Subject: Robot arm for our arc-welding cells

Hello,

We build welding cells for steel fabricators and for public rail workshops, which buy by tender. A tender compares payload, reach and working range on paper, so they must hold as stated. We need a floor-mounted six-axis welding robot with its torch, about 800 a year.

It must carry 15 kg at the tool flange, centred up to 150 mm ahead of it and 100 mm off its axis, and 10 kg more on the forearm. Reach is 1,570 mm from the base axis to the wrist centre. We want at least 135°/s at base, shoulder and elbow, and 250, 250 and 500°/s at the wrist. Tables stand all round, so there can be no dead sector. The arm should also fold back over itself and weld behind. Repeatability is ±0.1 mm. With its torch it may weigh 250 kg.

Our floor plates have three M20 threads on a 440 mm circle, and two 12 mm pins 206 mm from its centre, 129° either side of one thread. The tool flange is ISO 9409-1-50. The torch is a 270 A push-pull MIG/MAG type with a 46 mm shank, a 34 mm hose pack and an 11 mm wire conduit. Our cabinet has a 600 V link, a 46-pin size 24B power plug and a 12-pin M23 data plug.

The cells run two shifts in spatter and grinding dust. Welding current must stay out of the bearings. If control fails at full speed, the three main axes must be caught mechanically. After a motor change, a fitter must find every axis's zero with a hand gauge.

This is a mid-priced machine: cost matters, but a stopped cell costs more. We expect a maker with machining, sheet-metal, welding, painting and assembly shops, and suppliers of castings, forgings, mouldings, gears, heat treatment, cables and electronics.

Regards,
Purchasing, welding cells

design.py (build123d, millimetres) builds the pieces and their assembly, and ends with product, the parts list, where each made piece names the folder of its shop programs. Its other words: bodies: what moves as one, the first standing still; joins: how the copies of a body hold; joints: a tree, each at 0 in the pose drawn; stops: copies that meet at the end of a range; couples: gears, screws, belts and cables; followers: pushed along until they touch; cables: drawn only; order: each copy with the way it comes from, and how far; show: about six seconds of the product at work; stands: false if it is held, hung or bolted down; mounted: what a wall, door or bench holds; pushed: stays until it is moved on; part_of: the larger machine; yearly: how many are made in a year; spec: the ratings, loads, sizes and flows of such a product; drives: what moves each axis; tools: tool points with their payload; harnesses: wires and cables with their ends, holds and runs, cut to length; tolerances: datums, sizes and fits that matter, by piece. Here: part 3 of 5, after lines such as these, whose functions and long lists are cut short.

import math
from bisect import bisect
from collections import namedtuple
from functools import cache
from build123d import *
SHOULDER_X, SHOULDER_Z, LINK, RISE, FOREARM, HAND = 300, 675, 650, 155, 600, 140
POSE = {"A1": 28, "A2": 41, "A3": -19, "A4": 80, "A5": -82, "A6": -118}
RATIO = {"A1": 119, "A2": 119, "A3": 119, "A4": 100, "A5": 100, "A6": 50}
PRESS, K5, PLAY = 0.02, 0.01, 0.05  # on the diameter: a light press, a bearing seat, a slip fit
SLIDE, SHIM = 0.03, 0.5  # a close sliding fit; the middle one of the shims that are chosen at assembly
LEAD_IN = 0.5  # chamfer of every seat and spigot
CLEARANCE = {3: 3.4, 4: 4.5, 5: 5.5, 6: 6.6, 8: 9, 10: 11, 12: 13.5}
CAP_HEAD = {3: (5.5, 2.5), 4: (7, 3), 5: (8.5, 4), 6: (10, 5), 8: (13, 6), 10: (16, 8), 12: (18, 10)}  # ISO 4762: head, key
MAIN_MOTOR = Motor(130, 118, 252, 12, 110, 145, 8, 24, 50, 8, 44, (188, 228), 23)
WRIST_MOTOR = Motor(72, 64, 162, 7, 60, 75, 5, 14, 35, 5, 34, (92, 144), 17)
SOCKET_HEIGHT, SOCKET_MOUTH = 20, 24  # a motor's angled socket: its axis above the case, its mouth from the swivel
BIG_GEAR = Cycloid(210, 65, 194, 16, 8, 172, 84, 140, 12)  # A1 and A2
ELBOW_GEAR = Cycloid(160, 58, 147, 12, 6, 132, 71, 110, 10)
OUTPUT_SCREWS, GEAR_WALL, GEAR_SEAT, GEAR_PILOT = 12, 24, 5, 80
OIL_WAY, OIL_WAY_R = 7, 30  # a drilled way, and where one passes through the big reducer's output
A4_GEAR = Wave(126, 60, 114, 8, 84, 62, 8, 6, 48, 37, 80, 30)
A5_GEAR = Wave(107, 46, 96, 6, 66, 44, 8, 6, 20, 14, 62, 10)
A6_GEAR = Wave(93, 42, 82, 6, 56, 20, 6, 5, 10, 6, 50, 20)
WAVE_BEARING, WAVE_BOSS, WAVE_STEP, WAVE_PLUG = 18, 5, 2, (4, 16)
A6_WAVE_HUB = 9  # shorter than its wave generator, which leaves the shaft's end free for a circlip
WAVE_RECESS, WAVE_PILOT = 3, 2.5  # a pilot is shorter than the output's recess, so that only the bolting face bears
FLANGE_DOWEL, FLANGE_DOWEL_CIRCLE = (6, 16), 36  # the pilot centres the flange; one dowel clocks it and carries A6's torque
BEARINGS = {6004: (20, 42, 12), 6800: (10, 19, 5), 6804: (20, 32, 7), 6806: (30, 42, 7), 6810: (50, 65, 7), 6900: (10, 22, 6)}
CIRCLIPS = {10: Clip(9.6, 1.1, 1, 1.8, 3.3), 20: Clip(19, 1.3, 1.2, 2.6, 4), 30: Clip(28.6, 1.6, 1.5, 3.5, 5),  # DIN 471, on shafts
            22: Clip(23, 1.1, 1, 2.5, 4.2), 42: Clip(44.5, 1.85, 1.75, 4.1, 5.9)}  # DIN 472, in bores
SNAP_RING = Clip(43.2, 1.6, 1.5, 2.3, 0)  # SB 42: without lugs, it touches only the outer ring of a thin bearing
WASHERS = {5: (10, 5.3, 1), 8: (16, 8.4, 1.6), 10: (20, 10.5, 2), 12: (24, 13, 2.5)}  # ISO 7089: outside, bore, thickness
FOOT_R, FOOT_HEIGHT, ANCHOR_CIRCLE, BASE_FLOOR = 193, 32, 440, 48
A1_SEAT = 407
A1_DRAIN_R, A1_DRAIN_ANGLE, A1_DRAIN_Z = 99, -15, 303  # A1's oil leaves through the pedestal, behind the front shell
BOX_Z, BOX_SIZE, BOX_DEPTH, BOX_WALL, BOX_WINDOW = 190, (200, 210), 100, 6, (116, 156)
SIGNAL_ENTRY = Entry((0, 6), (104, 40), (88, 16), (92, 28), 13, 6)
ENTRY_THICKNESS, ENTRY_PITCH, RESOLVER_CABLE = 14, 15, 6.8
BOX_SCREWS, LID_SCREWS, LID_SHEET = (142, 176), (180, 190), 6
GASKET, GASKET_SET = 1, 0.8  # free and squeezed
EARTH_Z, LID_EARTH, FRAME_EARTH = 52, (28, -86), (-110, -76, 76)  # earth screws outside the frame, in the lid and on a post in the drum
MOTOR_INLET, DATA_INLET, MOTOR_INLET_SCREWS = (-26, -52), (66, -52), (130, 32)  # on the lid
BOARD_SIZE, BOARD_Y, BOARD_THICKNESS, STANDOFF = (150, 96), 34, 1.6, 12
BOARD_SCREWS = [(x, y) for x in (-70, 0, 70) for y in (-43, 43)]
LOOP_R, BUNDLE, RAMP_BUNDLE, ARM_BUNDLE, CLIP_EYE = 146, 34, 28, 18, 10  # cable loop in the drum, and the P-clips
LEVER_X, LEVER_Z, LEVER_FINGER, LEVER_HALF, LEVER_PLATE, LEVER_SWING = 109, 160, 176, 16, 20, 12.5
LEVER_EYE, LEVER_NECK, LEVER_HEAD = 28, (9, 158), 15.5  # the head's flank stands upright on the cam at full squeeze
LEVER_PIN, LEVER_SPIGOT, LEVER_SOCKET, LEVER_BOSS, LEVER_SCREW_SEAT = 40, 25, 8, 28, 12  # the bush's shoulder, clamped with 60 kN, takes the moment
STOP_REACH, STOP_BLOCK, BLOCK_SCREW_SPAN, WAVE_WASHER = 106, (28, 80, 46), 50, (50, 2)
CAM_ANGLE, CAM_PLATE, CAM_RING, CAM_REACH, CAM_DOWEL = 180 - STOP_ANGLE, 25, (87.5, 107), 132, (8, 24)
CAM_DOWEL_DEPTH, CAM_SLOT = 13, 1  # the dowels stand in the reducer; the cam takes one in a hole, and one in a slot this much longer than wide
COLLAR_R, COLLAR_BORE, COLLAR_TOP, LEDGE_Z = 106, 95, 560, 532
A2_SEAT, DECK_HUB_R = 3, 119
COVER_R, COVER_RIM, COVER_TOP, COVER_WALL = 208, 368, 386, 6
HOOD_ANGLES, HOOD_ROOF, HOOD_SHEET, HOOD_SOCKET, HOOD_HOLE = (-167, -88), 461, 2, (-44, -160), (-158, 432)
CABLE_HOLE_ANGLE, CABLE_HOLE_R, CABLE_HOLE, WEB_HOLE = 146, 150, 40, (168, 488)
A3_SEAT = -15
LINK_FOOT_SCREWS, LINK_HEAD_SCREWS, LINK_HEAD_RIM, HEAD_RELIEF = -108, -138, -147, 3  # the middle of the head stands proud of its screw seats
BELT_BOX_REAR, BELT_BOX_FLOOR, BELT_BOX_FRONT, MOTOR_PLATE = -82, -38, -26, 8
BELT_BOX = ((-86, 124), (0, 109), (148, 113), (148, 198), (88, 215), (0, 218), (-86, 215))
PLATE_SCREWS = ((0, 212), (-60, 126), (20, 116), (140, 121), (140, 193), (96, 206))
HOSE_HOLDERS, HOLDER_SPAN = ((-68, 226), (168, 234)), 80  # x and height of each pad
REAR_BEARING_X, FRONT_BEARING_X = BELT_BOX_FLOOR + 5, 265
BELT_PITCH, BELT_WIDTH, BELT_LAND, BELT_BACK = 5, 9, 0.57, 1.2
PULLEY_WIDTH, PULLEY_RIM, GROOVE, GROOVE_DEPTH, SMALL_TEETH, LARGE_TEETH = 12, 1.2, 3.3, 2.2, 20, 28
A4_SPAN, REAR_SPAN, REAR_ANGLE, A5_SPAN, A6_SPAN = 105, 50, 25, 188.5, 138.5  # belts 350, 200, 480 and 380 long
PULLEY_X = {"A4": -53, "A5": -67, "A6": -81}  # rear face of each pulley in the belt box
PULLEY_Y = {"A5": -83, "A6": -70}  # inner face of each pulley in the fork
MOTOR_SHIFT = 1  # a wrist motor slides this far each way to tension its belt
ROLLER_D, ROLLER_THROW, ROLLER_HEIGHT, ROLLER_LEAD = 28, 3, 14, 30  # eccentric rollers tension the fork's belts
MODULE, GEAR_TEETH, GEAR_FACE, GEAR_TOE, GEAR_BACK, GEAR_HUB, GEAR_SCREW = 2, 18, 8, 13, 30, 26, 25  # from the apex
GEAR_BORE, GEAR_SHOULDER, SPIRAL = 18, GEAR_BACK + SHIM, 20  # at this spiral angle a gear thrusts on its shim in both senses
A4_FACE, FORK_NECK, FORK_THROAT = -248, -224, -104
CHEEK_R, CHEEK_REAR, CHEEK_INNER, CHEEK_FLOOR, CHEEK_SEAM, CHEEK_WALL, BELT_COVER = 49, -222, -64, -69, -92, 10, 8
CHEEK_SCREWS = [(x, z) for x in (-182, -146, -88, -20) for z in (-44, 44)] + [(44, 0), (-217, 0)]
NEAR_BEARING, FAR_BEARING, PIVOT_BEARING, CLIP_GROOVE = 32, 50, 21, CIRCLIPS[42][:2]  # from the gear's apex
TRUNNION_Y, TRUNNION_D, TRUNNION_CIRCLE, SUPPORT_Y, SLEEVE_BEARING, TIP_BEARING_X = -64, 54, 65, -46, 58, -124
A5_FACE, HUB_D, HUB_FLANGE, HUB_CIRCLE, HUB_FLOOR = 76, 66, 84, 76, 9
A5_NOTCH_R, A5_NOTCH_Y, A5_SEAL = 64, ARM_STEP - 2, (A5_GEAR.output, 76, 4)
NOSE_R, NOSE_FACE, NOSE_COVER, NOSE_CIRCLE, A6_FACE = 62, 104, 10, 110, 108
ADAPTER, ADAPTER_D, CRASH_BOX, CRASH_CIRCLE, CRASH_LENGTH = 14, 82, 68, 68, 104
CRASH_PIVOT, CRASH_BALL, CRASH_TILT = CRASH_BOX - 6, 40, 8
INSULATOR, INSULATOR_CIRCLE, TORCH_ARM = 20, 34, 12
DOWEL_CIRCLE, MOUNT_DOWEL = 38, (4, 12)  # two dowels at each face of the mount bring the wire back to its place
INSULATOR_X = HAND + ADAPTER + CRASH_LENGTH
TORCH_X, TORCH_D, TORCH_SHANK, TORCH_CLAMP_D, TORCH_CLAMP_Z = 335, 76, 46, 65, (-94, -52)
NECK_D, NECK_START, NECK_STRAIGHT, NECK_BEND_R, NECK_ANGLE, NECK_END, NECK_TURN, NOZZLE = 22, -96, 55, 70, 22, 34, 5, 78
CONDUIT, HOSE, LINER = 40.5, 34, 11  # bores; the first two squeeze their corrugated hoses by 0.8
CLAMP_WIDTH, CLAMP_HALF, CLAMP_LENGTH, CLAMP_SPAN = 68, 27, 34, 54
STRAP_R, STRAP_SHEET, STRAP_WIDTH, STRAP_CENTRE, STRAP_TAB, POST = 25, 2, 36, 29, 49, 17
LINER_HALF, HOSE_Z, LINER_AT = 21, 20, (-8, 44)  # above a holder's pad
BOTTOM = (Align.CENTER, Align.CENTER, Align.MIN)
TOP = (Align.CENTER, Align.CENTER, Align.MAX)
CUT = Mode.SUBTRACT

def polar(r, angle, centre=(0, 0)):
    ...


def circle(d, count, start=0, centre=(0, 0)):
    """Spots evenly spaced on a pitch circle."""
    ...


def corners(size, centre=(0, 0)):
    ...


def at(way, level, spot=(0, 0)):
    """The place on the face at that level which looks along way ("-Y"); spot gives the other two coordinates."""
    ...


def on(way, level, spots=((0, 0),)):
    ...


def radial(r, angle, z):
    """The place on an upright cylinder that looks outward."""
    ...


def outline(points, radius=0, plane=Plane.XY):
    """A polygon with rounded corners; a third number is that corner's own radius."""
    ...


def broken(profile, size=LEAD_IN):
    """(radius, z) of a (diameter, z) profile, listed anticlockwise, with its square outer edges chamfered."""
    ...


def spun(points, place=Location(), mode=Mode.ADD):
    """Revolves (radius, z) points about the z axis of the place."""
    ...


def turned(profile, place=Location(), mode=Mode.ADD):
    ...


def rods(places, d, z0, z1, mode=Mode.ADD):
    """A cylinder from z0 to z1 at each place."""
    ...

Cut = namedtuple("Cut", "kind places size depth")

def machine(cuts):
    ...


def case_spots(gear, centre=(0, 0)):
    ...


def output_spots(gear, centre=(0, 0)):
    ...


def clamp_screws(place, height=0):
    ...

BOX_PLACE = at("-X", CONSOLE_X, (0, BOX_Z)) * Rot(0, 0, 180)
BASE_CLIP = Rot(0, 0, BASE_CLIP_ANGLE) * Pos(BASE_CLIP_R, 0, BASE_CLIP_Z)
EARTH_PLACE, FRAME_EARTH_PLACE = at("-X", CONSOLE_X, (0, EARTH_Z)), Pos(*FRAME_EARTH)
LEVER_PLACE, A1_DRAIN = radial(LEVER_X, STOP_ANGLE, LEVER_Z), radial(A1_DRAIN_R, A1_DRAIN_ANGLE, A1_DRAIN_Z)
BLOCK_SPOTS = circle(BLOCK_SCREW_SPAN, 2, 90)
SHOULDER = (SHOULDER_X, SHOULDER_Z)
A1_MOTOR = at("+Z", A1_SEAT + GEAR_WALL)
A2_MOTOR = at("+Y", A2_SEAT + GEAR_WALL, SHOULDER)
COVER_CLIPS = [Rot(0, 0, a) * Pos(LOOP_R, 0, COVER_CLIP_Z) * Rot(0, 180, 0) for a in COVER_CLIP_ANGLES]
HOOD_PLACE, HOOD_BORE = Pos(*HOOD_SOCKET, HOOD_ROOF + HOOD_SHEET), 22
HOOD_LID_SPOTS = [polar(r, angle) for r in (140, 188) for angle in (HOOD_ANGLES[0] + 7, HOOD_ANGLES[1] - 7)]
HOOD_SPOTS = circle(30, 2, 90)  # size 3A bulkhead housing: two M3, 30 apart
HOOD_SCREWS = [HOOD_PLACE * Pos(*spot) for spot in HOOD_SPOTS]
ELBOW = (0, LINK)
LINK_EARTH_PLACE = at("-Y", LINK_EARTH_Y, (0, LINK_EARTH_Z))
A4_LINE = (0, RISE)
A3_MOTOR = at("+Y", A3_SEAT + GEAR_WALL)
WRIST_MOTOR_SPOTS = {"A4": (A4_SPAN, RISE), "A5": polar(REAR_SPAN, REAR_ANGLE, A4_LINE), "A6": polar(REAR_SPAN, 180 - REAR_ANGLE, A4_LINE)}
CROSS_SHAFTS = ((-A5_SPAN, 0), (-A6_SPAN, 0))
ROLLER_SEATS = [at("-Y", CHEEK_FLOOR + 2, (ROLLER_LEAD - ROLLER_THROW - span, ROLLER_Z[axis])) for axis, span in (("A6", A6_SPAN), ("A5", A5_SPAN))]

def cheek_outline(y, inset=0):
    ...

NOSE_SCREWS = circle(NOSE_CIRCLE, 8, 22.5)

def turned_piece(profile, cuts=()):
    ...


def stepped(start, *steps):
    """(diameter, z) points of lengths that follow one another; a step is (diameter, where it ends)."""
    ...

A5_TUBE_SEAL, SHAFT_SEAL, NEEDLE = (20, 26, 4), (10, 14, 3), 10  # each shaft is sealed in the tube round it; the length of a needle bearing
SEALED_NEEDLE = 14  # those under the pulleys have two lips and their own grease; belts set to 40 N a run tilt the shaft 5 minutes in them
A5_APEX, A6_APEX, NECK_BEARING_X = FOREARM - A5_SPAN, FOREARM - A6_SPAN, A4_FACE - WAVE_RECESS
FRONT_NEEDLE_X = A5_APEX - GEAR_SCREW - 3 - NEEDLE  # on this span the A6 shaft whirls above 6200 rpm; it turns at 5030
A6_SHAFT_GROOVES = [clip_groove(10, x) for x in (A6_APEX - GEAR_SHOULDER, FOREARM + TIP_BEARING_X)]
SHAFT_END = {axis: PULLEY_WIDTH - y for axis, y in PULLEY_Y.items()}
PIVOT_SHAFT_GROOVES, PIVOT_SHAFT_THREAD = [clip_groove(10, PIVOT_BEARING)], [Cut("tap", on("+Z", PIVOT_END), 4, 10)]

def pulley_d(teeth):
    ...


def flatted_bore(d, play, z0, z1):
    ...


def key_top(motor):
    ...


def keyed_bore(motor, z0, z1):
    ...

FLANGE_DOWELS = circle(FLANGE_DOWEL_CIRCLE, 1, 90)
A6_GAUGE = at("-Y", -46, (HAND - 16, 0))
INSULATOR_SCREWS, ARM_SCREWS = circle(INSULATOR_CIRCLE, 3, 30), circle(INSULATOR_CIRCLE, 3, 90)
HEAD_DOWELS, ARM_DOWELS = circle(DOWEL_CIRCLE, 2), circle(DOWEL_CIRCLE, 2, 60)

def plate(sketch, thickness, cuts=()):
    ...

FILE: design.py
def hood_lid_blank():
    """It covers the hood, and the gap between that and the collar."""
    with BuildSketch() as lid:
        Circle(COVER_R - 2)
        Circle(COLLAR_R + 4, mode=CUT)
        add(outline([(0, 0), *(polar(300, angle) for angle in HOOD_ANGLES)]), mode=Mode.INTERSECT)
        fillet(lid.vertices(), 4)
        for spots, d in (([HOOD_SOCKET], HOOD_BORE), ([tuple(p.position)[:2] for p in HOOD_SCREWS], CLEARANCE[3]), (HOOD_LID_SPOTS, CLEARANCE[4])):
            with Locations(spots):
                Circle(d / 2, mode=CUT)
    return lid.sketch


def make_hood_lid():
    return plate(hood_lid_blank(), HOOD_SHEET)


def lid_blank():
    with BuildSketch() as lid:
        RectangleRounded(*BOX_SIZE, 12)
        with Locations(corners(LID_SCREWS)):
            Circle(CLEARANCE[5] / 2, mode=CUT)
        with Locations(MOTOR_INLET):
            RectangleRounded(108, 35, 2, mode=CUT)  # cut-out of a size 24B bulkhead housing
        with Locations(DATA_INLET):
            Circle(10, mode=CUT)
    return lid.sketch


STANDOFF_SPOTS, DATA_INLET_SPOTS = [(x, y + BOARD_Y) for x, y in BOARD_SCREWS], corners((25, 25), DATA_INLET)
LID_CUTS = [Cut("through", on("+Z", LID_SHEET, [*corners(MOTOR_INLET_SCREWS, MOTOR_INLET), LID_EARTH]), 4, LID_SHEET),
            Cut("through", on("+Z", LID_SHEET, STANDOFF_SPOTS + DATA_INLET_SPOTS), 3, LID_SHEET)]


def make_box_lid():
    return plate(lid_blank(), LID_SHEET, LID_CUTS)


def box_gasket_blank():
    with BuildSketch() as gasket:
        RectangleRounded(*BOX_SIZE, 12)
        RectangleRounded(BOX_SIZE[0] - 2 * BOX_WALL, BOX_SIZE[1] - 2 * BOX_WALL, 28, mode=CUT)
        with Locations(corners(LID_SCREWS)):
            Circle(CLEARANCE[5] / 2, mode=CUT)
    return gasket.sketch


def make_box_gasket():
    return plate(box_gasket_blank(), GASKET)


def cheek_gasket_blank():
    with BuildSketch() as gasket:
        add(Rot(-90, 0, 0) * cheek_outline(0))
        add(Rot(-90, 0, 0) * cheek_outline(0, CHEEK_WALL), mode=CUT)
        with Locations(CHEEK_SCREWS):
            Circle(CLEARANCE[4] / 2, mode=CUT)
    return gasket.sketch


def make_cheek_gasket():
    return plate(cheek_gasket_blank(), GASKET)


def make_resolver_board():
    with BuildPart() as board:
        Box(*BOARD_SIZE, BOARD_THICKNESS, align=BOTTOM)
        rods(on("+Z", 0, BOARD_SCREWS), 3.2, 0, BOARD_THICKNESS, CUT)
    return board.part


def lever_blank():
    half = [(LEVER_EYE, -LEVER_EYE, 26), (LEVER_EYE, 14, 30), (LEVER_HALF, 44, 30), (LEVER_HALF, STOP_REACH + STOP_BLOCK[1] / 2, 8), (*LEVER_NECK, 10),
            (LEVER_HEAD, LEVER_FINGER, 2)]
    return outline(half + [(-x, y, r) for x, y, r in half[::-1]])


LEVER_CUTS = [Cut("seat", on("+Z", LEVER_PLATE), LEVER_PIN, LEVER_PLATE)]
CAM_SPOTS, CAM_DOWELS = ([polar(BIG_GEAR.circle / 2, CAM_ANGLE + k * 360 / BIG_GEAR.count) for k in steps] for steps in (range(-2, 3), (-1.5, 1.5)))
CAM_SEAT = CAM_PLATE - 8
CAM_SCREWS = on("+Z", CAM_SEAT, CAM_SPOTS)
CAM_CUTS = [Cut("spot", CAM_SCREWS, 14, CAM_PLATE - CAM_SEAT), Cut("drill", CAM_SCREWS, CLEARANCE[8], CAM_SEAT)]
CAM_DOWEL_HOLES = [Cut("ream", on("-Z", 0, CAM_DOWELS), CAM_DOWEL[0] + SLIDE, CAM_DOWEL_DEPTH)]  # blind, so that no dowel can drop out


def make_trailing_lever():
    return plate(lever_blank(), LEVER_PLATE, LEVER_CUTS)


def cam_blank():
    """An arc under five of the reducer's screws, with a finger whose flanks lie flat on the lever at half its stroke."""
    with BuildSketch() as cam:
        Circle(CAM_RING[1])
        Circle(CAM_RING[0], mode=CUT)
        add(outline([(0, 0), polar(250, CAM_ANGLE - 52), polar(250, CAM_ANGLE + 52)]), mode=Mode.INTERSECT)
        add(Rot(0, 0, CAM_ANGLE) * outline([(CAM_RING[1] - 5, -15), (CAM_REACH, -8), (CAM_REACH, 8), (CAM_RING[1] - 5, 15)]))
        fillet(cam.vertices(), 2)
    return cam.sketch


def cam_slot():
    """It points at the other dowel."""
    with BuildSketch() as slot:
        with Locations(CAM_DOWELS[1]):
            SlotCenterToCenter(CAM_SLOT, CAM_DOWEL[0] + SLIDE, rotation=CAM_ANGLE + 90)
    return slot.sketch


def make_stop_cam():
    with BuildPart() as cam:
        add(plate(cam_blank(), CAM_PLATE, CAM_CUTS + CAM_DOWEL_HOLES))
        extrude(cam_slot(), CAM_DOWEL_DEPTH, mode=CUT)
    return cam.part


REAR_MOTORS = [WRIST_MOTOR_SPOTS["A5"], WRIST_MOTOR_SPOTS["A6"]]
PLATE_CUTS = [
    Cut("seat", on("+Z", MOTOR_PLATE, REAR_MOTORS), WRIST_MOTOR.spigot + 2 * MOTOR_SHIFT, MOTOR_PLATE),
    Cut("spot", on("+Z", 2, [A4_LINE]), 16, MOTOR_PLATE - 2),
    Cut("seat", on("+Z", MOTOR_PLATE, [A4_LINE]), 19, 5),
    Cut("through", on("+Z", MOTOR_PLATE, [p for spot in REAR_MOTORS for p in circle(WRIST_MOTOR.circle, 4, 45, spot)]), 5, MOTOR_PLATE),
    Cut("drill", on("+Z", MOTOR_PLATE, PLATE_SCREWS), CLEARANCE[5], MOTOR_PLATE),
]


def motor_plate_blank():
    with BuildSketch() as blank:
        add(outline(BELT_BOX, 10))
        with Locations(REAR_MOTORS):
            Circle(WRIST_MOTOR.spigot / 2 - 2, mode=CUT)
    return blank.sketch


def make_motor_plate():
    return plate(motor_plate_blank(), MOTOR_PLATE, PLATE_CUTS)


def clamp_blank():
    with BuildSketch() as half:
        add(outline([(-CLAMP_WIDTH / 2, 0), (CLAMP_WIDTH / 2, 0), (CLAMP_WIDTH / 2, CLAMP_HALF), (-CLAMP_WIDTH / 2, CLAMP_HALF)], 1.5))
        Circle(CONDUIT / 2, mode=CUT)
    return half.sketch


CLAMP_HOLES = clamp_screws(at("+Y", CLAMP_HALF, (0, CLAMP_LENGTH / 2)))
CLAMP_CUTS, TAPPED_CLAMP_CUTS = [Cut("drill", CLAMP_HOLES, CLEARANCE[6], CLAMP_HALF)], [Cut("through", CLAMP_HOLES, 6, CLAMP_HALF)]


def make_clamp_half():
    return plate(clamp_blank(), CLAMP_LENGTH, CLAMP_CUTS)


def make_tapped_clamp_half():
    return plate(clamp_blank(), CLAMP_LENGTH, TAPPED_CLAMP_CUTS)


def make_hose_strap():
    middle, z = STRAP_R + STRAP_SHEET / 2, POST + STRAP_SHEET / 2
    with BuildPart() as strap:
        with BuildSketch(Plane.YZ):
            with BuildLine() as line:
                for side in (1, -1):
                    FilletPolyline((side * STRAP_TAB, z), (side * middle, z), (side * middle, STRAP_CENTRE), radius=1.5 * STRAP_SHEET)
                CenterArc((0, STRAP_CENTRE), middle, 0, 180)
            trace(line.line, STRAP_SHEET)
        extrude(amount=STRAP_WIDTH / 2, both=True)
        rods(on("+Z", POST, circle(HOLDER_SPAN, 2, 90)), CLEARANCE[6], 0, STRAP_SHEET, CUT)
    return strap.part


def make_hose_liner():
    """A rubber block, slit below so that it opens round the hose; the strap squeezes it by 1."""
    with BuildPart() as liner:
        extrude(outline([(-STRAP_R, 0), (STRAP_R, 0), (STRAP_R, STRAP_CENTRE, 0), (-STRAP_R, STRAP_CENTRE, 0)], 14, Plane.YZ), LINER_HALF, both=True)
        spun(broken(stepped(-LINER_HALF, (2 * STRAP_R + 6, -STRAP_WIDTH / 2), (2 * STRAP_R + 2, STRAP_WIDTH / 2), (2 * STRAP_R + 6, LINER_HALF), (0, -LINER_HALF)), 0),
             at("+X", 0, (0, STRAP_CENTRE)))
        for spot, d in (((0, HOSE_Z), HOSE), (LINER_AT, LINER)):
            rods(on("+X", 0, [spot]), d, -LINER_HALF, LINER_HALF, CUT)
        Box(2 * LINER_HALF, SLIT, HOSE_Z, align=BOTTOM, mode=CUT)
    return liner.part


HOLDER_FOOT, HOLDER_WIDTH = NOSE_FACE + NOSE_COVER, 52
GAUGE_HOLDER = [(HOLDER_FOOT, -56), (HOLDER_FOOT + 4, -56), (HOLDER_FOOT + 4, A6_GAUGE.position.Y), (HAND - 9, A6_GAUGE.position.Y), (HAND - 9, -37),
                (HOLDER_FOOT, -37)]
GAUGE_HOLDER_CUTS = [Cut("drill", on("+X", HOLDER_FOOT + 4, NOSE_SCREWS[3:5]), CLEARANCE[5], 4), Cut("fine", [A6_GAUGE], 8, 9)]


def make_gauge_holder():
    with BuildPart() as holder:
        extrude(outline(GAUGE_HOLDER), HOLDER_WIDTH / 2, both=True)
        machine(GAUGE_HOLDER_CUTS)
    return holder.part


CLAMP_LEVELS = (TORCH_CLAMP_Z[0] + 10, TORCH_CLAMP_Z[1] - 10)
CLAMP_ROOT = INSULATOR_X + INSULATOR + TORCH_ARM - TORCH_X
CLAMP_DOWELS = circle(18, 2, 0, (0, sum(TORCH_CLAMP_Z) / 2))
TORCH_ARM_CUTS = [Cut("drill", on("+Z", TORCH_ARM, ARM_SCREWS), CLEARANCE[5], TORCH_ARM),
                  Cut("ream", on("+Z", TORCH_ARM, ARM_DOWELS + CLAMP_DOWELS), MOUNT_DOWEL[0] + SLIDE, TORCH_ARM),
                  Cut("drill", on("+Z", TORCH_ARM, [(0, z) for z in CLAMP_LEVELS]), CLEARANCE[6], TORCH_ARM)]
PINCH_SPOTS, SLIT = [(TORCH_SHANK / 2 + 4.5, z) for z in CLAMP_LEVELS], 2
TORCH_CLAMP_CUTS = [
    Cut("seat", on("+Z", TORCH_CLAMP_Z[1]), TORCH_SHANK, TORCH_CLAMP_Z[1] - TORCH_CLAMP_Z[0]),
    Cut("spot", on("+X", 8, PINCH_SPOTS), 9, 18),
    Cut("drill", on("+X", 8, PINCH_SPOTS), CLEARANCE[5], 7),
    Cut("tap", on("+X", 0, PINCH_SPOTS), 5, 9.5),
    Cut("tap", on("-X", CLAMP_ROOT, [(0, z) for z in CLAMP_LEVELS]), 6, 15),
    Cut("ream", on("-X", CLAMP_ROOT, CLAMP_DOWELS), MOUNT_DOWEL[0], 7),
]


def torch_arm_blank():
    return outline([(24, 24, 23), (-24, 24, 23), (-24, -20, 20), (-15, -45, 20), (-15, TORCH_CLAMP_Z[0], 3), (15, TORCH_CLAMP_Z[0], 3), (15, -45, 20), (24, -20, 20)])


def make_torch_arm():
    return plate(torch_arm_blank(), TORCH_ARM, TORCH_ARM_CUTS)


def torch_clamp_outline():
    with BuildSketch() as shape:
        Circle(TORCH_CLAMP_D / 2)
        Rectangle(-CLAMP_ROOT, 30, align=(Align.MAX, Align.CENTER))
        fillet([v for v in shape.vertices() if CLAMP_ROOT + 1 < v.X < 0], 9)
    return shape.sketch


def make_torch_clamp():
    with BuildPart() as clamp:
        extrude(Pos(0, 0, TORCH_CLAMP_Z[0]) * torch_clamp_outline(), TORCH_CLAMP_Z[1] - TORCH_CLAMP_Z[0])
        machine(TORCH_CLAMP_CUTS)
        Box(SLIT, TORCH_CLAMP_D, 200, align=(Align.CENTER, Align.MIN, Align.MAX), mode=CUT)
    return clamp.part


# ======== Bought parts, drawn to their catalogue sizes ========

HERE = [Location()]


def ring(outer, inner, z0, z1, edge=0.3):
    with BuildPart() as part:
        spun(broken(stepped(z0, (outer, z1), (inner, z0)), edge))
    return part.part


def hexagon(across, z0, z1, mode=Mode.ADD):
    with BuildSketch(Plane.XY.offset(z0)) as sketch:
        RegularPolygon(across / 2, 6, major_radius=False)
    extrude(sketch.sketch, z1 - z0, mode=mode)


@cache
def screw(d, length, kind="cap"):
    """ISO 4762 cap, ISO 10642 countersunk or ISO 7380 button screw, or a DIN 908 plug."""
    head, key = CAP_HEAD[d]
    top, key, rim = {"cap": (d, key, [(d / 2, 0), (head / 2, 0), (head / 2, 0.9 * d), (head / 2 - 0.1 * d, d)]),
                     "countersunk": (0, 0.625 * d, [(d / 2, -0.62 * d), (1.12 * d, 0)]),
                     "button": (0.55 * d, 0.6 * d, [(d / 2, 0), (0.95 * d, 0), (0.86 * d, 0.22 * d), (0.4 * d, 0.55 * d)]),
                     "plug": (3, 4, [(d / 2, 0), (6, 0), (6, 3)])}[kind]
    with BuildPart() as part:
        spun([(0, -length), (d / 2 - 0.4, -length), (d / 2, 0.4 - length), *rim, (0, top)])
        hexagon(key, top - 0.4 * d, top, CUT)
    return part.part


@cache
def set_screw(length, d=4):
    with BuildPart() as part:  # ISO 4026
        turned(stepped(-length, (d, 0), (0, -length)))
        hexagon(d / 2, -2, 0, CUT)
    return part.part


@cache
def washer(d):
    outer, bore, thickness = WASHERS[d]
    return ring(outer, bore, 0, thickness, 0)


@cache
def dowel(d, length):
    return ring(d + K5, 0, 0, length)


def make_anchor():
    with BuildPart() as anchor:  # M20 with its washer, drawn to where it enters the floor
        turned(stepped(-FOOT_HEIGHT, (20, 0), (37, 3), (0, -FOOT_HEIGHT)))
        hexagon(30, 3, 15.5)
    return anchor.part


def make_standoff():
    with BuildPart() as part:
        hexagon(5.5, 0, STANDOFF)
        rods(HERE, 3, -LID_SHEET, 0)
        rods(HERE, 3, STANDOFF - 7, STANDOFF, CUT)
    return part.part


@cache
def outer_ring(number):
    d, outer, width = BEARINGS[number]
    pitch, ball = (d + outer) / 4, (outer - d) / 7
    with BuildPart() as part:
        add(ring(outer + K5, d + (outer - d) / 3 + 0.1, 0, width))
        with Locations((0, 0, width / 2)):
            Torus(pitch, ball, mode=CUT)
    return part.part


@cache
def inner_ring(number):
    d, outer, width = BEARINGS[number]
    with BuildPart() as part:
        add(ring(d + (outer - d) / 3, d - K5 * (d <= 20), 0, width))
        with Locations((0, 0, width / 2)):
            Torus((d + outer) / 4, (outer - d) / 7 - 0.04)
    return part.part


@cache
def lip_seal(d, outer, width):
    r, rim, wall = d / 2, outer / 2 + 0.1, min(1.5, (outer - d) / 7)
    with BuildPart() as seal:  # DIN 3760, air side on z = 0
        spun([(r + 0.4 * wall, 0), (rim, 0), (rim, width), (rim - wall, width), (rim - wall, wall), (r + 1.5 * wall, wall),
              (r + 1.5 * wall, width - 0.7 * wall), (r + 0.7 * wall, width - 0.7 * wall), (r - 0.2 * wall, width - 1.7 * wall)])
    return seal.part


@cache
def o_ring(bore):
    with BuildPart() as part:  # 2 mm cord, squeezed a fifth by that bore
        Torus(bore / 2 - 0.6, 1)
    return part.part


def o_ring_groove(bore, z):
    spun([(bore / 2 - 1.6, z - 1.3), (bore / 2 + 1, z - 1.3), (bore / 2 + 1, z + 1.3), (bore / 2 - 1.6, z + 1.3)], mode=CUT)


@cache
def circlip(d):
    """As it lies in its groove, with its lugs on +x."""
    c = CIRCLIPS[d]
    r, out, gap = c.groove / 2, math.copysign(1, d - c.groove), d / 8
    with BuildPart() as clip:
        add(ring(*sorted((c.groove, c.groove + 2 * out * c.lug), reverse=True), 0, c.thickness, 0))
        Box(d, gap + 2 * c.lug, c.thickness, align=(Align.MIN, Align.CENTER, Align.MIN), mode=Mode.INTERSECT)
        add(ring(*sorted((c.groove, c.groove + 2 * out * c.back), reverse=True), 0, c.thickness, 0))
        Box(d, gap, c.thickness, align=(Align.MIN, Align.CENTER, Align.MIN), mode=CUT)
        eye = r + out * c.lug / 2
        rods(on("+Z", 0, [polar(eye, side * math.degrees((gap + c.lug) / 2 / eye)) for side in (1, -1)]), 0.42 * c.lug, 0, c.thickness, CUT)
    return clip.part


def make_snap_ring():
    with BuildPart() as clip:
        add(ring(SNAP_RING.groove, SNAP_RING.groove - 2 * SNAP_RING.back, 0, SNAP_RING.thickness, 0))
        Box(SNAP_RING.groove, 5, SNAP_RING.thickness, align=(Align.MIN, Align.CENTER, Align.MIN), mode=CUT)
    return clip.part


@cache
def buffer(size, thread):
    return turned_piece(stepped(-1.5 * thread, (thread, 0), (size.d, size.length), (0, -1.5 * thread)))


@cache
def make_stop_block():
    with BuildPart() as block:
        extrude(outline(corners(STOP_BLOCK[:2]), 3), STOP_BLOCK[2])
        rods(on("+Z", 0, BLOCK_SPOTS), 6, 0, 6, CUT)
    return block.part


@cache
def gauge_cartridge(reach):
    with BuildPart() as part:  # sprung pin, thread, hexagon and cap
        turned(stepped(-reach, (3, 2.5 - reach), (6.5, -7), (8, 0), (10, 10), (0, -reach)))
        hexagon(11, 0, 4)
    return part.part


def make_port_cap():
    return turned_piece([(46, -8), (52.3, -8), (52.3, 0), (60, 0), (60, 4), (52, 6), (0, 6), (0, 2), (46, 2)])


@cache
def cable_clip(bundle):
    centre, eye = bundle / 2 + 3, bundle / 2 + CLIP_EYE
    with BuildPart() as clip:
        with BuildSketch(Plane.XZ):
            Rectangle(eye + 7.5, 2, align=Align.MIN)
            with Locations((0, centre)):
                Circle(centre - 0.2)
                Circle(bundle / 2, mode=CUT)
        extrude(amount=7.5, both=True)
        rods([Pos(eye, 0)], 6.4, 0, 2, CUT)
    return clip.part


def grommet(bundle):
    return turned_piece(stepped(-11, (CABLE_HOLE, 0), (CABLE_HOLE + 6, 3), (bundle, -11)))


@cache
def belt(teeth, span):
    """A toothed belt round two like pulleys, with the teeth of its free runs."""
    d = pulley_d(teeth)
    count = int((span - d) / BELT_PITCH)
    with BuildPart() as part:
        with BuildSketch(Plane.XY.offset((PULLEY_WIDTH - BELT_WIDTH) / 2)):
            with Locations((span / 2, 0)):
                SlotCenterToCenter(span, d + 2 * (BELT_LAND + BELT_BACK))
                SlotCenterToCenter(span, d, mode=CUT)
                with GridLocations(BELT_PITCH, d - 1, count, 2):
                    Circle(1.5)
        extrude(amount=BELT_WIDTH)
    return part.part


def fork_belt(span, roller_z):
    """Its roller bends one run inward."""
    r, back, side = pulley_d(SMALL_TEETH) / 2, BELT_LAND + BELT_BACK, math.copysign(1, roller_z)
    roller, ends = (ROLLER_LEAD - span, roller_z), ((0, 0), (-span, 0))
    near, far = (math.degrees(math.asin((r + back + ROLLER_D / 2) / math.dist(end, roller)) - math.atan(abs(roller_z / (end[0] - roller[0])))) for end in ends)
    with BuildPart() as part:
        with BuildSketch(Plane.XY.offset((PULLEY_WIDTH - BELT_WIDTH) / 2)):
            for out, mode in ((back, Mode.ADD), (0, CUT)):
                with BuildLine():
                    arcs = [CenterArc(ends[0], r + out, -side * 90, side * (180 + near)),
                            CenterArc(roller, ROLLER_D / 2 + back - out, side * (near - 90), -side * (near + far)),
                            CenterArc(ends[1], r + out, side * (90 - far), side * (180 + far))]
                    runs = [Line(a @ 1, b @ 0) for a, b in zip(arcs, arcs[1:] + arcs[:1])]
                make_face(mode=mode)
            with Locations([run @ (s / run.length) for run in runs for s in range(3 * BELT_PITCH, int(run.length) - 2 * BELT_PITCH, BELT_PITCH)]):
                Circle(1.5)
        extrude(amount=BELT_WIDTH)
    return part.part


def make_roller_eccentric():
    with BuildPart() as bush:  # turned with a pin about its screw, which then clamps it
        turned(stepped(0, (17, ROLLER_HEIGHT), (0, 0)), Pos(ROLLER_THROW, 0))
        rods([Pos(ROLLER_THROW, 0)], 20, 6, 11)  # row of needles
        machine([Cut("drill", on("+Z", ROLLER_HEIGHT), CLEARANCE[4], ROLLER_HEIGHT), Cut("drill", on("+Z", ROLLER_HEIGHT), 7.5, 4),
                 Cut("drill", on("+Z", ROLLER_HEIGHT, [(7.5, 0)]), 3, 4)])
    return bush.part


def make_tension_roller():
    return turned_piece(stepped(3.5, (ROLLER_D, ROLLER_HEIGHT), (17.1, 11.05), (20.05, 5.95), (17.1, 3.5)))


@cache
def mitre_gear(bore, hand):
    """A spiral mitre gear, right-handed (1) or left-handed (-1), with its apex on the origin, a tooth and the set screw on +x."""
    r = MODULE * GEAR_TEETH / 2
    cone, pressure = r * math.sqrt(2), math.radians(20)
    lie = lambda s, h: ((s + h * s / cone) / math.sqrt(2), (s - h * s / cone) / math.sqrt(2))  # along and above the pitch cone
    roll = lambda rho: math.tan(a := math.acos(min(cone * math.cos(pressure) / rho, 1))) - a
    gap = lambda rho: (math.pi * MODULE / 4 + 0.08) / cone + roll(rho) - roll(cone)
    flank = [(rho * math.cos(gap(rho)) - cone, rho * math.sin(gap(rho))) for rho in (cone - 1.25 * MODULE, cone, cone + 1.4 * MODULE)]
    toe = cone - GEAR_FACE
    with BuildPart() as space:
        for s in (toe - 2, toe + 2, cone - 2, cone + 2):
            twist = hand * math.degrees(math.sqrt(2) * math.tan(math.radians(SPIRAL)) * math.log(2 * s / (toe + cone)))
            with BuildSketch(Rot(0, 0, twist) * Location(Plane((lie(s, 0)[0], 0, lie(s, 0)[1]), (1, 0, -1), (1, 0, 1)))):
                with BuildLine():
                    sides = [ThreePointArc([(h * s / cone, side * w * s / cone) for h, w in flank]) for side in (1, -1)]
                    Line(sides[0] @ 0, sides[1] @ 0)
                    Line(sides[0] @ 1, sides[1] @ 1)
                make_face()
        loft()
    with BuildPart() as gear:
        inner = (bore - PRESS * (bore == 10)) / 2
        spun([(inner, lie(toe, -3)[1]), lie(toe, -3), lie(toe, MODULE), lie(cone, MODULE), lie(cone, -4), (GEAR_HUB / 2, lie(cone, -4)[1]),
              (GEAR_HUB / 2, GEAR_BACK), (inner, GEAR_BACK)])
        with PolarLocations(0, GEAR_TEETH, 180 / GEAR_TEETH):
            add(space.part, mode=CUT)
        rods(on("+X", 0, [(0, GEAR_SCREW)]), 4, 0, GEAR_HUB, CUT)
    return gear.part


# ---- Servomotors: flange on z = 0, shaft toward +z, sockets on +x


@cache
def motor_case(m):
    half, corner, back = m.body / 2, 0.18 * m.body, m.cap - m.length
    square = lambda h, c, z: outline([p for x, y in corners((2, 2)) for p in [(x * h, y * (h - c)), (x * (h - c), y * h)][::int(x * y)]], 3, Plane.XY.offset(z))
    shift, head = (MOTOR_SHIFT, WASHERS[m.screw][0]) if m == WRIST_MOTOR else (0.5, CAP_HEAD[m.screw][0])
    with BuildPart() as case:
        extrude(square(m.side / 2, 0.08 * m.side, 0), m.flange, dir=(0, 0, -1))
        extrude(square(half - 1, corner, 0), -back, dir=(0, 0, -1))
        loft([square(half - inset, corner, z) for inset, z in ((0, back), (0, 8 - m.length), (3, 3 - m.length))], ruled=True)
        extrude(square(half + 1, corner, 12 - m.length) - square(half - 0.8, corner, 12 - m.length), 0.8, dir=(0, 0, 1), mode=CUT)  # seam of the end cover
        with BuildSketch(Plane.XY.offset(-m.flange)):  # flutes for the flange screws
            with PolarLocations(m.circle / 2 + 20, 4, 45):
                SlotCenterToCenter(40, head + 2 * shift + 0.2)
        extrude(amount=-m.length, mode=CUT)
        cap_screws = on("-Z", 7 - m.length, circle(m.circle - CAP_HEAD[m.screw][0] - 0.08 * m.body, 4, 45))
        rods(cap_screws, 0.11 * m.body, 0, 7, CUT)
        rods(cap_screws, 0.06 * m.body, 0, 4)
        turned(stepped(-4, (0.24 * m.body, 0.02 * m.body), (0.28 * m.body, 0.07 * m.body), (0, -4)), at("-Z", -m.length))
        rods(HERE, m.spigot - PLAY, 0, 4)
        if m == MAIN_MOTOR:
            o_ring_groove(m.spigot, 2)
        machine([Cut("drill", on("+Z", 0, circle(m.circle, 4, 45)), m.screw + 2 * shift, m.flange), Cut("bore", on("+Z", 4), m.shaft + 6.06, m.flange + 8),
                 Cut("bore", on("+Z", -m.flange - 4), 0.86 * m.body, m.length - m.flange - 12)])
    return case.part


@cache
def motor_rotor(m):
    with BuildPart() as rotor:
        turned(stepped(12 - m.length, (m.shaft, -0.56 * m.length), (0.46 * m.side, -0.16 * m.length), (m.shaft + 6, 2), (m.shaft + K5, m.shaft_length), (0, 12 - m.length)))
        with Locations((key_top(m) / 2, 0, m.shaft_length - 1)):  # parallel key
            Box(key_top(m) - 0.6, m.key - PRESS, m.shaft_length - 8, align=TOP)
    return rotor.part


@cache
def motor_stator(m):
    return ring(0.86 * m.body, 0.48 * m.side, -0.6 * m.length, -0.12 * m.length, 3)


@cache
def motor_brake(m):
    return ring(0.86 * m.body, m.shaft + 0.06, -0.79 * m.length, -0.64 * m.length, 1)


@cache
def motor_resolver(m):
    return ring(0.45 * m.side, m.shaft + 1, 8 - m.length, 28 - m.length, 1)

@cache
def motor_socket(size):
    """An angled socket that swivels about z; its mouth looks along +x."""
    with BuildPart() as socket:
        spun([(0, 0), (size / 2 + 2, 0), (size / 2 + 2, SOCKET_HEIGHT + size / 2 + 1, 5), (0, SOCKET_HEIGHT + size / 2 + 1)])
        rods(on("+X", 0, [(0, SOCKET_HEIGHT)]), size, 0, SOCKET_MOUTH)
    return socket.part


# ---- Cycloidal reducers: the case seats on z = 0, the output looks along +z


def main_bearing(g, level, grow=0):
    r, z = g.output / 2, level * g.length
    return [(r - 2.6 - grow, z), (r, z - 2.6 - grow), (r + 2.6 + grow, z), (r, z + 2.6 + grow)]


@cache
def cycloid_case(g):
    with BuildPart() as case:
        add(ring(g.d - PLAY, g.output + 0.1, 0, g.length, 0.8))
        rods(on("+Z", 0, circle(g.output, 60)), 2.4, 0.28 * g.length, 0.64 * g.length)  # every second ring pin
        for level in (0.14, 0.8):
            spun(main_bearing(g, level), mode=CUT)
        o_ring_groove(g.d, 2.6)
        rods(on("+Z", 0, case_spots(g)), CLEARANCE[g.screw], 0, g.length, CUT)
        spun([(g.d / 2 - 0.6, g.length - 9), (g.d / 2, g.length - 9.6), (g.d / 2, g.length - 8.4)], mode=CUT)  # seam of the bearing cover
        if g == BIG_GEAR:
            rods(on("+Z", g.length, CAM_DOWELS), CAM_DOWEL[0], -CAM_DOWEL_DEPTH, 0, CUT)
    return case.part


@cache
def cycloid_rollers(g):
    with BuildPart() as row:
        spun(main_bearing(g, 0))
    return row.part


@cache
def cycloid_output(g):
    with BuildPart() as carrier:
        turned(stepped(0.66 * g.length, (g.output, g.height), (GEAR_PILOT - PLAY, g.height + 4), (0, g.length), (40.06, 0.66 * g.length)))
        rods(on("+Z", 0, circle(0.66 * g.output, 8)), 0.09 * g.output, 2, 0.7 * g.length)  # output pins
        turned(stepped(1, (g.output, 0.26 * g.length), (40.06, 1)))
        for level in (0.14, 0.8):
            spun(main_bearing(g, level, 0.05), mode=CUT)
        rods(on("+Z", g.height, output_spots(g)), g.out_screw, -22, 0, CUT)
        if g == BIG_GEAR:
            rods(on("+Z", 0, [polar(OIL_WAY_R, -A1_DRAIN_ANGLE)]), OIL_WAY, 0, g.height + 4, CUT)
            o_ring_groove(GEAR_PILOT, g.height + 2)
    return carrier.part


@cache
def cycloid_disc(g):
    """One of the two lobed discs, drawn clear of the ring pins."""
    with BuildPart() as disc:
        with BuildSketch():
            with Locations((0.5, 0)):
                Circle(g.output / 2 - 2)
                Circle(24.6, mode=CUT)
                with PolarLocations(g.output / 2 - 1.4, RATIO["A1"]):
                    Circle(1.5, mode=CUT)
                with PolarLocations(0.33 * g.output, 8):
                    Circle(0.045 * g.output + 0.52, mode=CUT)
        extrude(amount=0.17 * g.length)
    return disc.part


@cache
def cycloid_eccentric(g):
    with BuildPart() as shaft:
        rods(HERE, 40, -14, g.length - 0.1)
        rods(HERE, 45, 0.26 * g.length + 0.1, 0.28 * g.length)  # shoulder
        for side, level in ((1, 0.28), (-1, 0.47)):
            rods([Pos(side * 0.5, 0, level * g.length)], 47, 0, 0.17 * g.length)
        keyed_bore(MAIN_MOTOR, -14, 30)
        rods(HERE, MAIN_MOTOR.shaft + 0.04, -14, 30, CUT)  # F7: the motor slides in and out
    return shaft.part


# ---- Strain wave units: the output's face on z = 0, the wave generator toward -z


def wave_screws(w):
    return circle(w.circle, w.count, 180 / w.count)


def crossed_rollers(w, grow=0):
    r, z = w.output / 2, -WAVE_BEARING / 2 - 1
    return [(r - 4 - grow, z), (r, z - 4 - grow), (r + 4 + grow, z), (r, z + 4 + grow)]


@cache
def wave_outer_ring(w):
    with BuildPart() as part:
        add(ring(w.d - PLAY, w.output + 0.1, -WAVE_BEARING, -WAVE_STEP, LEAD_IN))
        spun(crossed_rollers(w, 0.05), mode=CUT)
        rods(on("+Z", 0, wave_screws(w)), CLEARANCE[5], -WAVE_BEARING, 0, CUT)
        if w != A4_GEAR:
            rods(on("+Z", 0, wave_screws(w)), 9, -7.5, 0, CUT)
        if w == A5_GEAR:
            rods([Pos(0, 0, -WAVE_STEP)], A5_SEAL[1], -A5_SEAL[2], 0, CUT)
    return part.part


@cache
def wave_output(w):
    with BuildPart() as part:
        turned(stepped(-WAVE_BEARING, (w.output, 0), (w.pilot, -WAVE_RECESS), (w.bore, -WAVE_BEARING)))
        spun(crossed_rollers(w))
        rods(on("+Z", 0, circle(w.out_circle, w.out_count)), CLEARANCE[w.out_screw] if w == A4_GEAR else w.out_screw, -WAVE_BEARING, 0, CUT)
        if w == A6_GEAR:
            rods(on("+Z", 0, FLANGE_DOWELS), FLANGE_DOWEL[0] + PRESS, -FLANGE_DOWEL[1] / 2 - 1, 0, CUT)
    return part.part


@cache
def wave_flexspline(w):
    floor = -WAVE_BEARING - WAVE_BOSS
    with BuildPart() as cup:
        spun(broken(stepped(2 - w.length, (w.cup, -WAVE_BEARING), (w.bore, floor), (w.cup - 2, 2 - w.length)), 0))
        if w == A4_GEAR:
            rods(on("+Z", 0, circle(w.out_circle, w.out_count)), CLEARANCE[w.out_screw], floor, 0, CUT)
    return cup.part


@cache
def wave_spline(w):
    with BuildPart() as part:
        turned(stepped(-w.length, (w.d - PLAY, -WAVE_BEARING), (w.output + 4, WAVE_PLUG[1] - w.length), (w.cup + 0.2, -w.length)))
        o_ring_groove(w.d, 12 - w.length)
        rods(on("+Z", 0, wave_screws(w)), CLEARANCE[5], -w.length, 0, CUT)
    return part.part


@cache
def wave_generator(w):
    z0, z1 = (z - w.length for z in WAVE_PLUG)
    hub = z0 + A6_WAVE_HUB if w == A6_GEAR else z1
    with BuildPart() as plug:
        turned([(0, z0), (w.cup - 2.08, z0), (w.cup - 2.08, z1), (w.cup - 14, z1), (w.cup - 16, z0 + 5), (w.shaft + 12, z0 + 5), (w.shaft + 10, hub), (0, hub)])
        flatted_bore(w.shaft, SLIDE if w == A5_GEAR else -PRESS, z0, z1)
        if w == A5_GEAR:  # its hub stands on the pivot shaft's bearing
            add(ring(13, w.shaft + SLIDE, PIVOT_BEARING + BEARINGS[6900][2] - A5_FACE, z0, 0))
    return plug.part


# ---- Connectors


def make_motor_inlet():
    with BuildPart() as inlet:  # size 24B bulkhead housing with its insert
        extrude(outline(corners((140, 43)), 4), 4)
        extrude(outline(corners((120, 43)), 4), 28)
        extrude(outline(corners((106, 34)), 2), -10)
        extrude(outline(corners((110, 35)), 2, Plane.XY.offset(12)), 16, mode=CUT)
        with GridLocations(7, 7, 12, 4):
            Cylinder(1.25, 24, align=BOTTOM)
        rods(on("+Z", 0, corners(MOTOR_INLET_SCREWS)), CLEARANCE[4], 0, 4, CUT)
    return inlet.part


def make_data_inlet():
    with BuildPart() as inlet:  # M23 flange receptacle
        extrude(outline(corners((32, 32)), 3), 3)
        turned(stepped(-9, (19.5, 1), (23, 22), (19, 8), (0, -9)))
        rods(on("+Z", 0, corners((25, 25))), CLEARANCE[3], 0, 3, CUT)
    return inlet.part


def entry_holes(entry, centre=(0, 0)):
    return [(centre[0] + ((entry.holes - 1) / 2 - k) * ENTRY_PITCH, centre[1]) for k in range(entry.holes)]


def entry_frame(entry):
    with BuildPart() as frame:
        extrude(outline(corners(entry.size), 4), -ENTRY_THICKNESS)
        rods(on("+Z", 0, entry_holes(entry)), entry.bore, -ENTRY_THICKNESS, 0, CUT)
        rods(on("+Z", 0, corners(entry.screws)), CLEARANCE[4], -ENTRY_THICKNESS, 0, CUT)
    return frame.part


def make_gland_insert():
    """Its lip seals on a resolver cable, which slides through it as the lid is shut."""
    return turned_piece(stepped(-ENTRY_THICKNESS, (SIGNAL_ENTRY.bore, 0), (RESOLVER_CABLE, -2), (SIGNAL_ENTRY.bore - 2, -ENTRY_THICKNESS)))


def make_hood_socket():
    with BuildPart() as socket:
        extrude(outline(corners((28, 40)), 5), 4)
        extrude(outline(corners((27, 24)), 3), 16)
        rods(HERE, 17, -19, 0)
        with Locations((-12, 0, 8)):  # the sprung latch, whose eyes snap over the plug's pins
            Box(8, 32.4, 22, align=BOTTOM)
        extrude(outline(corners((40, 30.2)), plane=Plane.XY.offset(16)), 20, mode=CUT)
        rods(on("+Y", 0, [(-12, 24)]), 5, -17, 17, CUT)
        rods(on("+Z", 0, HOOD_SPOTS), CLEARANCE[3], 0, 4, CUT)
    return socket.part


def make_hood_plug():
    with BuildPart() as plug:
        extrude(outline([(-19, 16, 0), (19, 16, 0), (19, 44), (-2, 52), (-19, 52)], 4, Plane.XZ), 15, both=True)
        rods(on("+Y", 0, [(-12, 24)]), 5, -15.7, 15.7)  # latch pins
        gland = at("+X", 0, (0, 31))
        turned(stepped(18, (17, 36), (0, 18)), gland)
        for z0, z1 in ((19, 22), (26, 32)):  # the flats of its body and its cap nut
            with BuildSketch(gland * Pos(0, 0, z0)):
                RegularPolygon(10, 6, major_radius=False)
            extrude(amount=z1 - z0)
    return plug.part


# ---- Collision box and torch

CRASH_OUTLINE, CRASH_SCREWS = circle(80, 6, 30), circle(CRASH_CIRCLE, 6, 30)
CRASH_COVER_SCREWS, CRASH_COVER_SEAT = circle(51, 6, 10), CRASH_BOX + 4.5


def crash_ball(play=0, mode=Mode.ADD):
    with Locations((0, 0, CRASH_PIVOT)):
        Sphere((CRASH_BALL + play) / 2, mode=mode)


def make_collision_box():
    with BuildPart() as box:
        extrude(outline(CRASH_OUTLINE, 5), CRASH_PIVOT)
        rods(HERE, 30 - PLAY, -2.5, 0)
        crash_ball(2 * PLAY, CUT)
        rods(HERE, 24, 8, CRASH_PIVOT, CUT)
        rods(on("+Z", CRASH_PIVOT, CRASH_COVER_SCREWS), 3, -7, 0, CUT)
        rods(on("+Z", 0, CRASH_SCREWS), CLEARANCE[4], 0, CRASH_BOX, CUT)
    return box.part


def make_collision_cover():
    with BuildPart() as cover:
        extrude(outline(CRASH_OUTLINE, 5, Plane.XY.offset(CRASH_PIVOT)), CRASH_BOX - CRASH_PIVOT)
        turned(stepped(CRASH_PIVOT, (59, CRASH_BOX + 6), (0, CRASH_PIVOT)))
        seats = on("+Z", CRASH_COVER_SEAT, CRASH_COVER_SCREWS)
        machine([Cut("spot", seats, 6, 2), Cut("drill", seats, CLEARANCE[3], 11)])
        crash_ball(2 * PLAY, CUT)
        rods(on("+Z", 0, CRASH_SCREWS), CLEARANCE[4], 0, CRASH_BOX, CUT)
    return cover.part


def make_collision_head():
    with BuildPart() as head:  # it tilts on its ball, free of the screws that hold box and cover
        crash_ball()
        split(bisect_by=Plane.XY.offset(CRASH_PIVOT - 18))
        turned(stepped(78.5, (42, 82), (36, 85), (42, 88), (36, 92), (48, CRASH_LENGTH), (0, 78.5)))
        rods(on("+Z", CRASH_LENGTH, INSULATOR_SCREWS), 5, -11, 0, CUT)
        rods(on("+Z", CRASH_LENGTH, HEAD_DOWELS), MOUNT_DOWEL[0] + SLIDE, -6, 0, CUT)
    return head.part


HOSE_PORT, LINER_PORT, WIRE = (-15, 0, 134), (20, 0, 154), 1.2


def make_torch_drive():
    with BuildPart() as drive:
        spun([(32.5, 35), (34, 35), (34, 45), (TORCH_D / 2, 45), (TORCH_D / 2, 112), (40, 113), (40, 132, 3), (36, 133), (36, 144, 2), (0, 144), (0, 130), (32.5, 130)])
        turned(stepped(140, (38, 172), (41, 186), (0, 140)), Pos(*HOSE_PORT[:2]))
        turned(stepped(140, (15, LINER_PORT[2]), (0, 140)), Pos(*LINER_PORT[:2]))
        for y in (-27, 27):  # gas and control couplings
            turned(stepped(140, (12, 160), (9, 182), (0, 140)), Pos(4, y))
        for angle in (25, 41, 57):  # keys for wire forward, wire back and gas test
            spun([(0, 0), (3, 0), (3, 4, 1.5), (0, 4)], Pos(*polar(29, angle), 143))
        machine([Cut("spot", [Pos(*HOSE_PORT)], HOSE + 1, 52), Cut("drill", [Pos(*HOSE_PORT)], 4, 5)])  # hose socket and gas way
    return drive.part


def make_torch_body():
    return turned_piece([(4, NECK_START), (NECK_D, NECK_START), (NECK_D, NECK_START - 12), (30, NECK_START - 12), (30, NECK_START),
                         (TORCH_SHANK, NECK_START), (TORCH_SHANK, TORCH_CLAMP_Z[1]), (67, TORCH_CLAMP_Z[1]), (67, -38), (TORCH_D, -33),
                         (TORCH_D, -29), (TORCH_D - 1.6, -28.5), (TORCH_D, -28),  # seam of the front cap
                         (TORCH_D, 45), (68, 45), (68, -26), (4, -26)])


def make_wire_motor():
    return turned_piece(stepped(12, (6, 30), (28, 62), (30, 130), (0, 12)))


def make_wire_rolls():
    with BuildPart() as rolls:  # drive roll and pressure roll on their bracket
        with Locations((0, 14, -26)):
            Box(44, 12, 38, align=BOTTOM)
        rods(on("+Y", 0, [(side * (10 + WIRE / 2), -4) for side in (1, -1)]), 20, -4, 8)
    return rolls.part


def make_neck_nut():
    with BuildPart() as nut:
        turned([(NECK_D, NECK_START - 42), (27, NECK_START - 42), (28, NECK_START - 20), (44, NECK_START - 18), (44, NECK_START),
                (30, NECK_START), (30, NECK_START - 14), (NECK_D, NECK_START - 14)])
        rods(on("+Z", NECK_START, circle(46, 18)), 4.5, -20, 0, CUT)
    return nut.part


NECK_TIP = Pos(-NECK_BEND_R, 0, NECK_START - NECK_STRAIGHT) * Rot(0, NECK_ANGLE, 0) * Pos(NECK_BEND_R, 0, -NECK_END) * Rot(180, 0, 0)


def make_torch_neck():
    with BuildPart() as neck:
        with BuildLine(Plane.XZ):
            straight = Line((0, NECK_START), (0, NECK_START - NECK_STRAIGHT))
            bend = JernArc(straight @ 1, straight % 1, NECK_BEND_R, -NECK_ANGLE)
            Line(bend @ 1, bend @ 1 + (bend % 1) * NECK_END)
        with BuildSketch(Plane.XY.offset(NECK_START)):
            Circle(NECK_D / 2)
            Circle(3, mode=CUT)
        sweep()
    return neck.part


def make_diffuser():
    gas_holes = Cut("drill", [radial(7, angle, 23) for angle in range(0, 360, 90)], 2.5, 5)
    return turned_piece(stepped(0, (27, 4), (25, 6), (28, 11), (21, 20), (14, 34), (6, 0)), [gas_holes])


def make_contact_tip():
    return turned_piece([(WIRE + 0.2, 26), (6, 26), (6, 34), (9, 34), (9, NOZZLE - 10), (4, NOZZLE - 2), (WIRE + 0.2, NOZZLE - 2)])


def make_gas_nozzle():
    return turned_piece([(21, 11), (29, 11), (29, 36), (27, 38), (27, 54), (21, NOZZLE), (17, NOZZLE), (21, 54)])


# ======== Where everything sits ========

BASE = Rot(0, 0, -POSE["A1"])
COLUMN = Location()
UPPER = Pos(SHOULDER_X, 0, SHOULDER_Z) * Rot(0, POSE["A2"], 0)
FORE = UPPER * Pos(0, 0, LINK) * Rot(0, POSE["A3"], 0)
FORK = FORE * Pos(FOREARM, 0, RISE) * Rot(POSE["A4"], 0, 0)
SWING = FORK * Rot(0, POSE["A5"], 0)
FLANGE = SWING * Rot(POSE["A6"], 0, 0)
FLIP = Rot(180, 0, 0)


def up(z):
    return Pos(0, 0, z)


def spin(angle):
    return Rot(0, 0, angle)


def within(frame, places):
    return [frame * place for place in places]


def pattern(place, spots, z=0):
    return [place * Pos(x, y, z) for x, y in spots]


# Lines on which turned pieces stand: the forearm's, the fork's, the A5 axis both ways, the A6 axis
FORE_LINE, FORK_LINE = FORE * at("+X", 0, A4_LINE), FORK * at("+X", 0)
SHAFT_LINE = FORK_LINE * up(-FOREARM)
HUB_LINE, CHEEK_LINE, RING_LINE = FORK * at("+Y", 0), FORK * at("-Y", 0), SWING * at("+Y", 0)
NOSE_LINE, TOOL_LINE = SWING * at("+X", 0), FLANGE * at("+X", 0)
HALF_TOOTH = spin(180 / GEAR_TEETH)
A5_CROSS, A6_CROSS = (FORK * at("-Y", 0, spot) * HALF_TOOTH for spot in CROSS_SHAFTS)
SLEEVE_LINE = SWING * at("-Y", 0) * HALF_TOOTH
GEAR_SHAFTS = [A5_CROSS, A6_CROSS, NOSE_LINE]
LEFT_MITRES, INNER_MITRE = [FORK * at("-X", -A5_SPAN), SLEEVE_LINE], FORK * at("-X", -A6_SPAN)
MITRES = [LEFT_MITRES[0], *GEAR_SHAFTS, LEFT_MITRES[1]]
BEARINGS_6004 = [line * up(z) for line in GEAR_SHAFTS for z in (NEAR_BEARING, FAR_BEARING)] + [FORK_LINE * up(NECK_BEARING_X), SLEEVE_LINE * up(NEAR_BEARING)]
BEARINGS_6806 = [FORE_LINE * up(x) for x in (REAR_BEARING_X, FRONT_BEARING_X)]
BEARINGS_6800 = [FORE_LINE * up(BELT_BOX_REAR - 5), FORK_LINE * up(TIP_BEARING_X)]
SEALED_NEEDLES = [SHAFT_LINE * up(PULLEY_X["A5"]), SLEEVE_LINE * up(SHAFT_END["A6"] - SEALED_NEEDLE)]
SHAFT_SEALS = [SHAFT_LINE * up(FRONT_NEEDLE_X - SHAFT_SEAL[2]), SLEEVE_LINE * up(NEAR_BEARING + 12 + SHAFT_SEAL[2]) * FLIP]
SHAFT_CLIPS = [SHAFT_LINE * cut.places[0] for cut in A6_SHAFT_GROOVES] + [HUB_LINE * PIVOT_SHAFT_GROOVES[0].places[0]]
TURNED_OVER = up(PULLEY_WIDTH) * FLIP

BIG_GEARS = [at("-Z", A1_SEAT), at("-Y", A2_SEAT, SHOULDER)]
BIG_OUTPUTS = [BASE * BIG_GEARS[0], UPPER * at("-Y", A2_SEAT)]
ELBOW_CASE, ELBOW_OUTPUT = FORE * at("-Y", A3_SEAT), UPPER * at("-Y", A3_SEAT, ELBOW)
DISCS = [(0.28, 0), (0.47, 180)]
A4_CASE, A4_OUTPUT = FORE_LINE * up(FOREARM + A4_FACE), FORK_LINE * up(A4_FACE)
A5_CASE, A5_OUTPUT = RING_LINE * up(A5_FACE), HUB_LINE * up(A5_FACE)
A6_CASE, A6_OUTPUT = NOSE_LINE * up(A6_FACE), TOOL_LINE * up(A6_FACE)

MAIN_MOTORS = [A1_MOTOR * spin(90) * FLIP, A2_MOTOR * spin(90) * FLIP, FORE * A3_MOTOR * spin(-90) * FLIP]
# A5 and A6 stand behind the belt box; A4 points forward from it, along the far side of the beam
WRIST_MOTORS = [FORE * at("+X", BELT_BOX_FRONT, WRIST_MOTOR_SPOTS["A4"]) * FLIP,
                FORE * at("+X", BELT_BOX_REAR - MOTOR_PLATE, WRIST_MOTOR_SPOTS["A5"]) * spin(-90),
                FORE * at("+X", BELT_BOX_REAR - MOTOR_PLATE, WRIST_MOTOR_SPOTS["A6"]) * spin(-90)]
PULLEYS = {  # place and bore
    "A4 pulley-1": (FORE_LINE * up(PULLEY_X["A4"]) * TURNED_OVER, 30),
    "A4 motor pulley-1": (FORE * at("+X", PULLEY_X["A4"], WRIST_MOTOR_SPOTS["A4"]), WRIST_MOTOR.shaft),
    **{f"Motor pulley-{k}": (WRIST_MOTORS[k] * up(PULLEY_X[axis] - BELT_BOX_REAR + MOTOR_PLATE), WRIST_MOTOR.shaft) for k, axis in ((1, "A5"), (2, "A6"))},
    "Wrist pulley-1": (SHAFT_LINE * up(PULLEY_X["A5"]) * TURNED_OVER, 20),
    "Wrist pulley-2": (A5_CROSS * up(-PULLEY_Y["A5"]), 20),
    "Wrist pulley-3": (A6_CROSS * up(-PULLEY_Y["A6"]), 20),
    "Wrist pulley-4": (SLEEVE_LINE * up(-PULLEY_Y["A6"]) * TURNED_OVER, 20),
    "Shaft pulley-1": (SHAFT_LINE * up(PULLEY_X["A6"]) * TURNED_OVER, 10),
    "Shaft pulley-2": (CHEEK_LINE * up(-PULLEY_Y["A5"]) * TURNED_OVER, 10),
}
ROLLERS = [FORK * ROLLER_SEATS[0], FORK * ROLLER_SEATS[1] * up(ROLLER_HEIGHT)]
SWIVELS = [(165, 180), (180, 135), (180, 180), (-55, -55), (30, 30), (37, 20)]  # power and resolver socket of A1 to A6
SOCKETS = [place * at("+X", motor.body / 2 - (z < motor.length - motor.cap), (0, -z)) * spin(angle)
           for place, motor, angles in zip(MAIN_MOTORS + WRIST_MOTORS, [MAIN_MOTOR] * 3 + [WRIST_MOTOR] * 3, SWIVELS) for z, angle in zip(motor.sockets, angles)]

BOX = BASE * BOX_PLACE
LID = BOX * up(BOX_DEPTH + GASKET_SET)
BOARD = LID * Pos(0, BOARD_Y, -STANDOFF) * Rot(0, 180, 0)
LEVER, EARTH = BASE * LEVER_PLACE, BASE * EARTH_PLACE
BONDS = [BASE * FRAME_EARTH_PLACE, UPPER * LINK_EARTH_PLACE]
CAM = BIG_GEARS[0] * up(BIG_GEAR.length)
A1_CASE_SPOTS = [spot for spot in case_spots(BIG_GEAR) if min(math.dist(spot, taken) for taken in CAM_SPOTS) > 1]
A2_WASHERS = within(UPPER, on("-Y", LINK_FOOT_SCREWS, output_spots(BIG_GEAR)))
A3_WASHERS = within(UPPER, on("-Y", LINK_HEAD_SCREWS, output_spots(ELBOW_GEAR, ELBOW)))
MOTOR_WASHERS = [p for m in WRIST_MOTORS for p in pattern(m * FLIP, circle(WRIST_MOTOR.circle, 4, 45), WRIST_MOTOR.flange)]
CLIPS = [BASE * BASE_CLIP, *COVER_CLIPS]
RAMP_CLIP = CLIPS[2] * Pos((BUNDLE - RAMP_BUNDLE) / 2, 0)
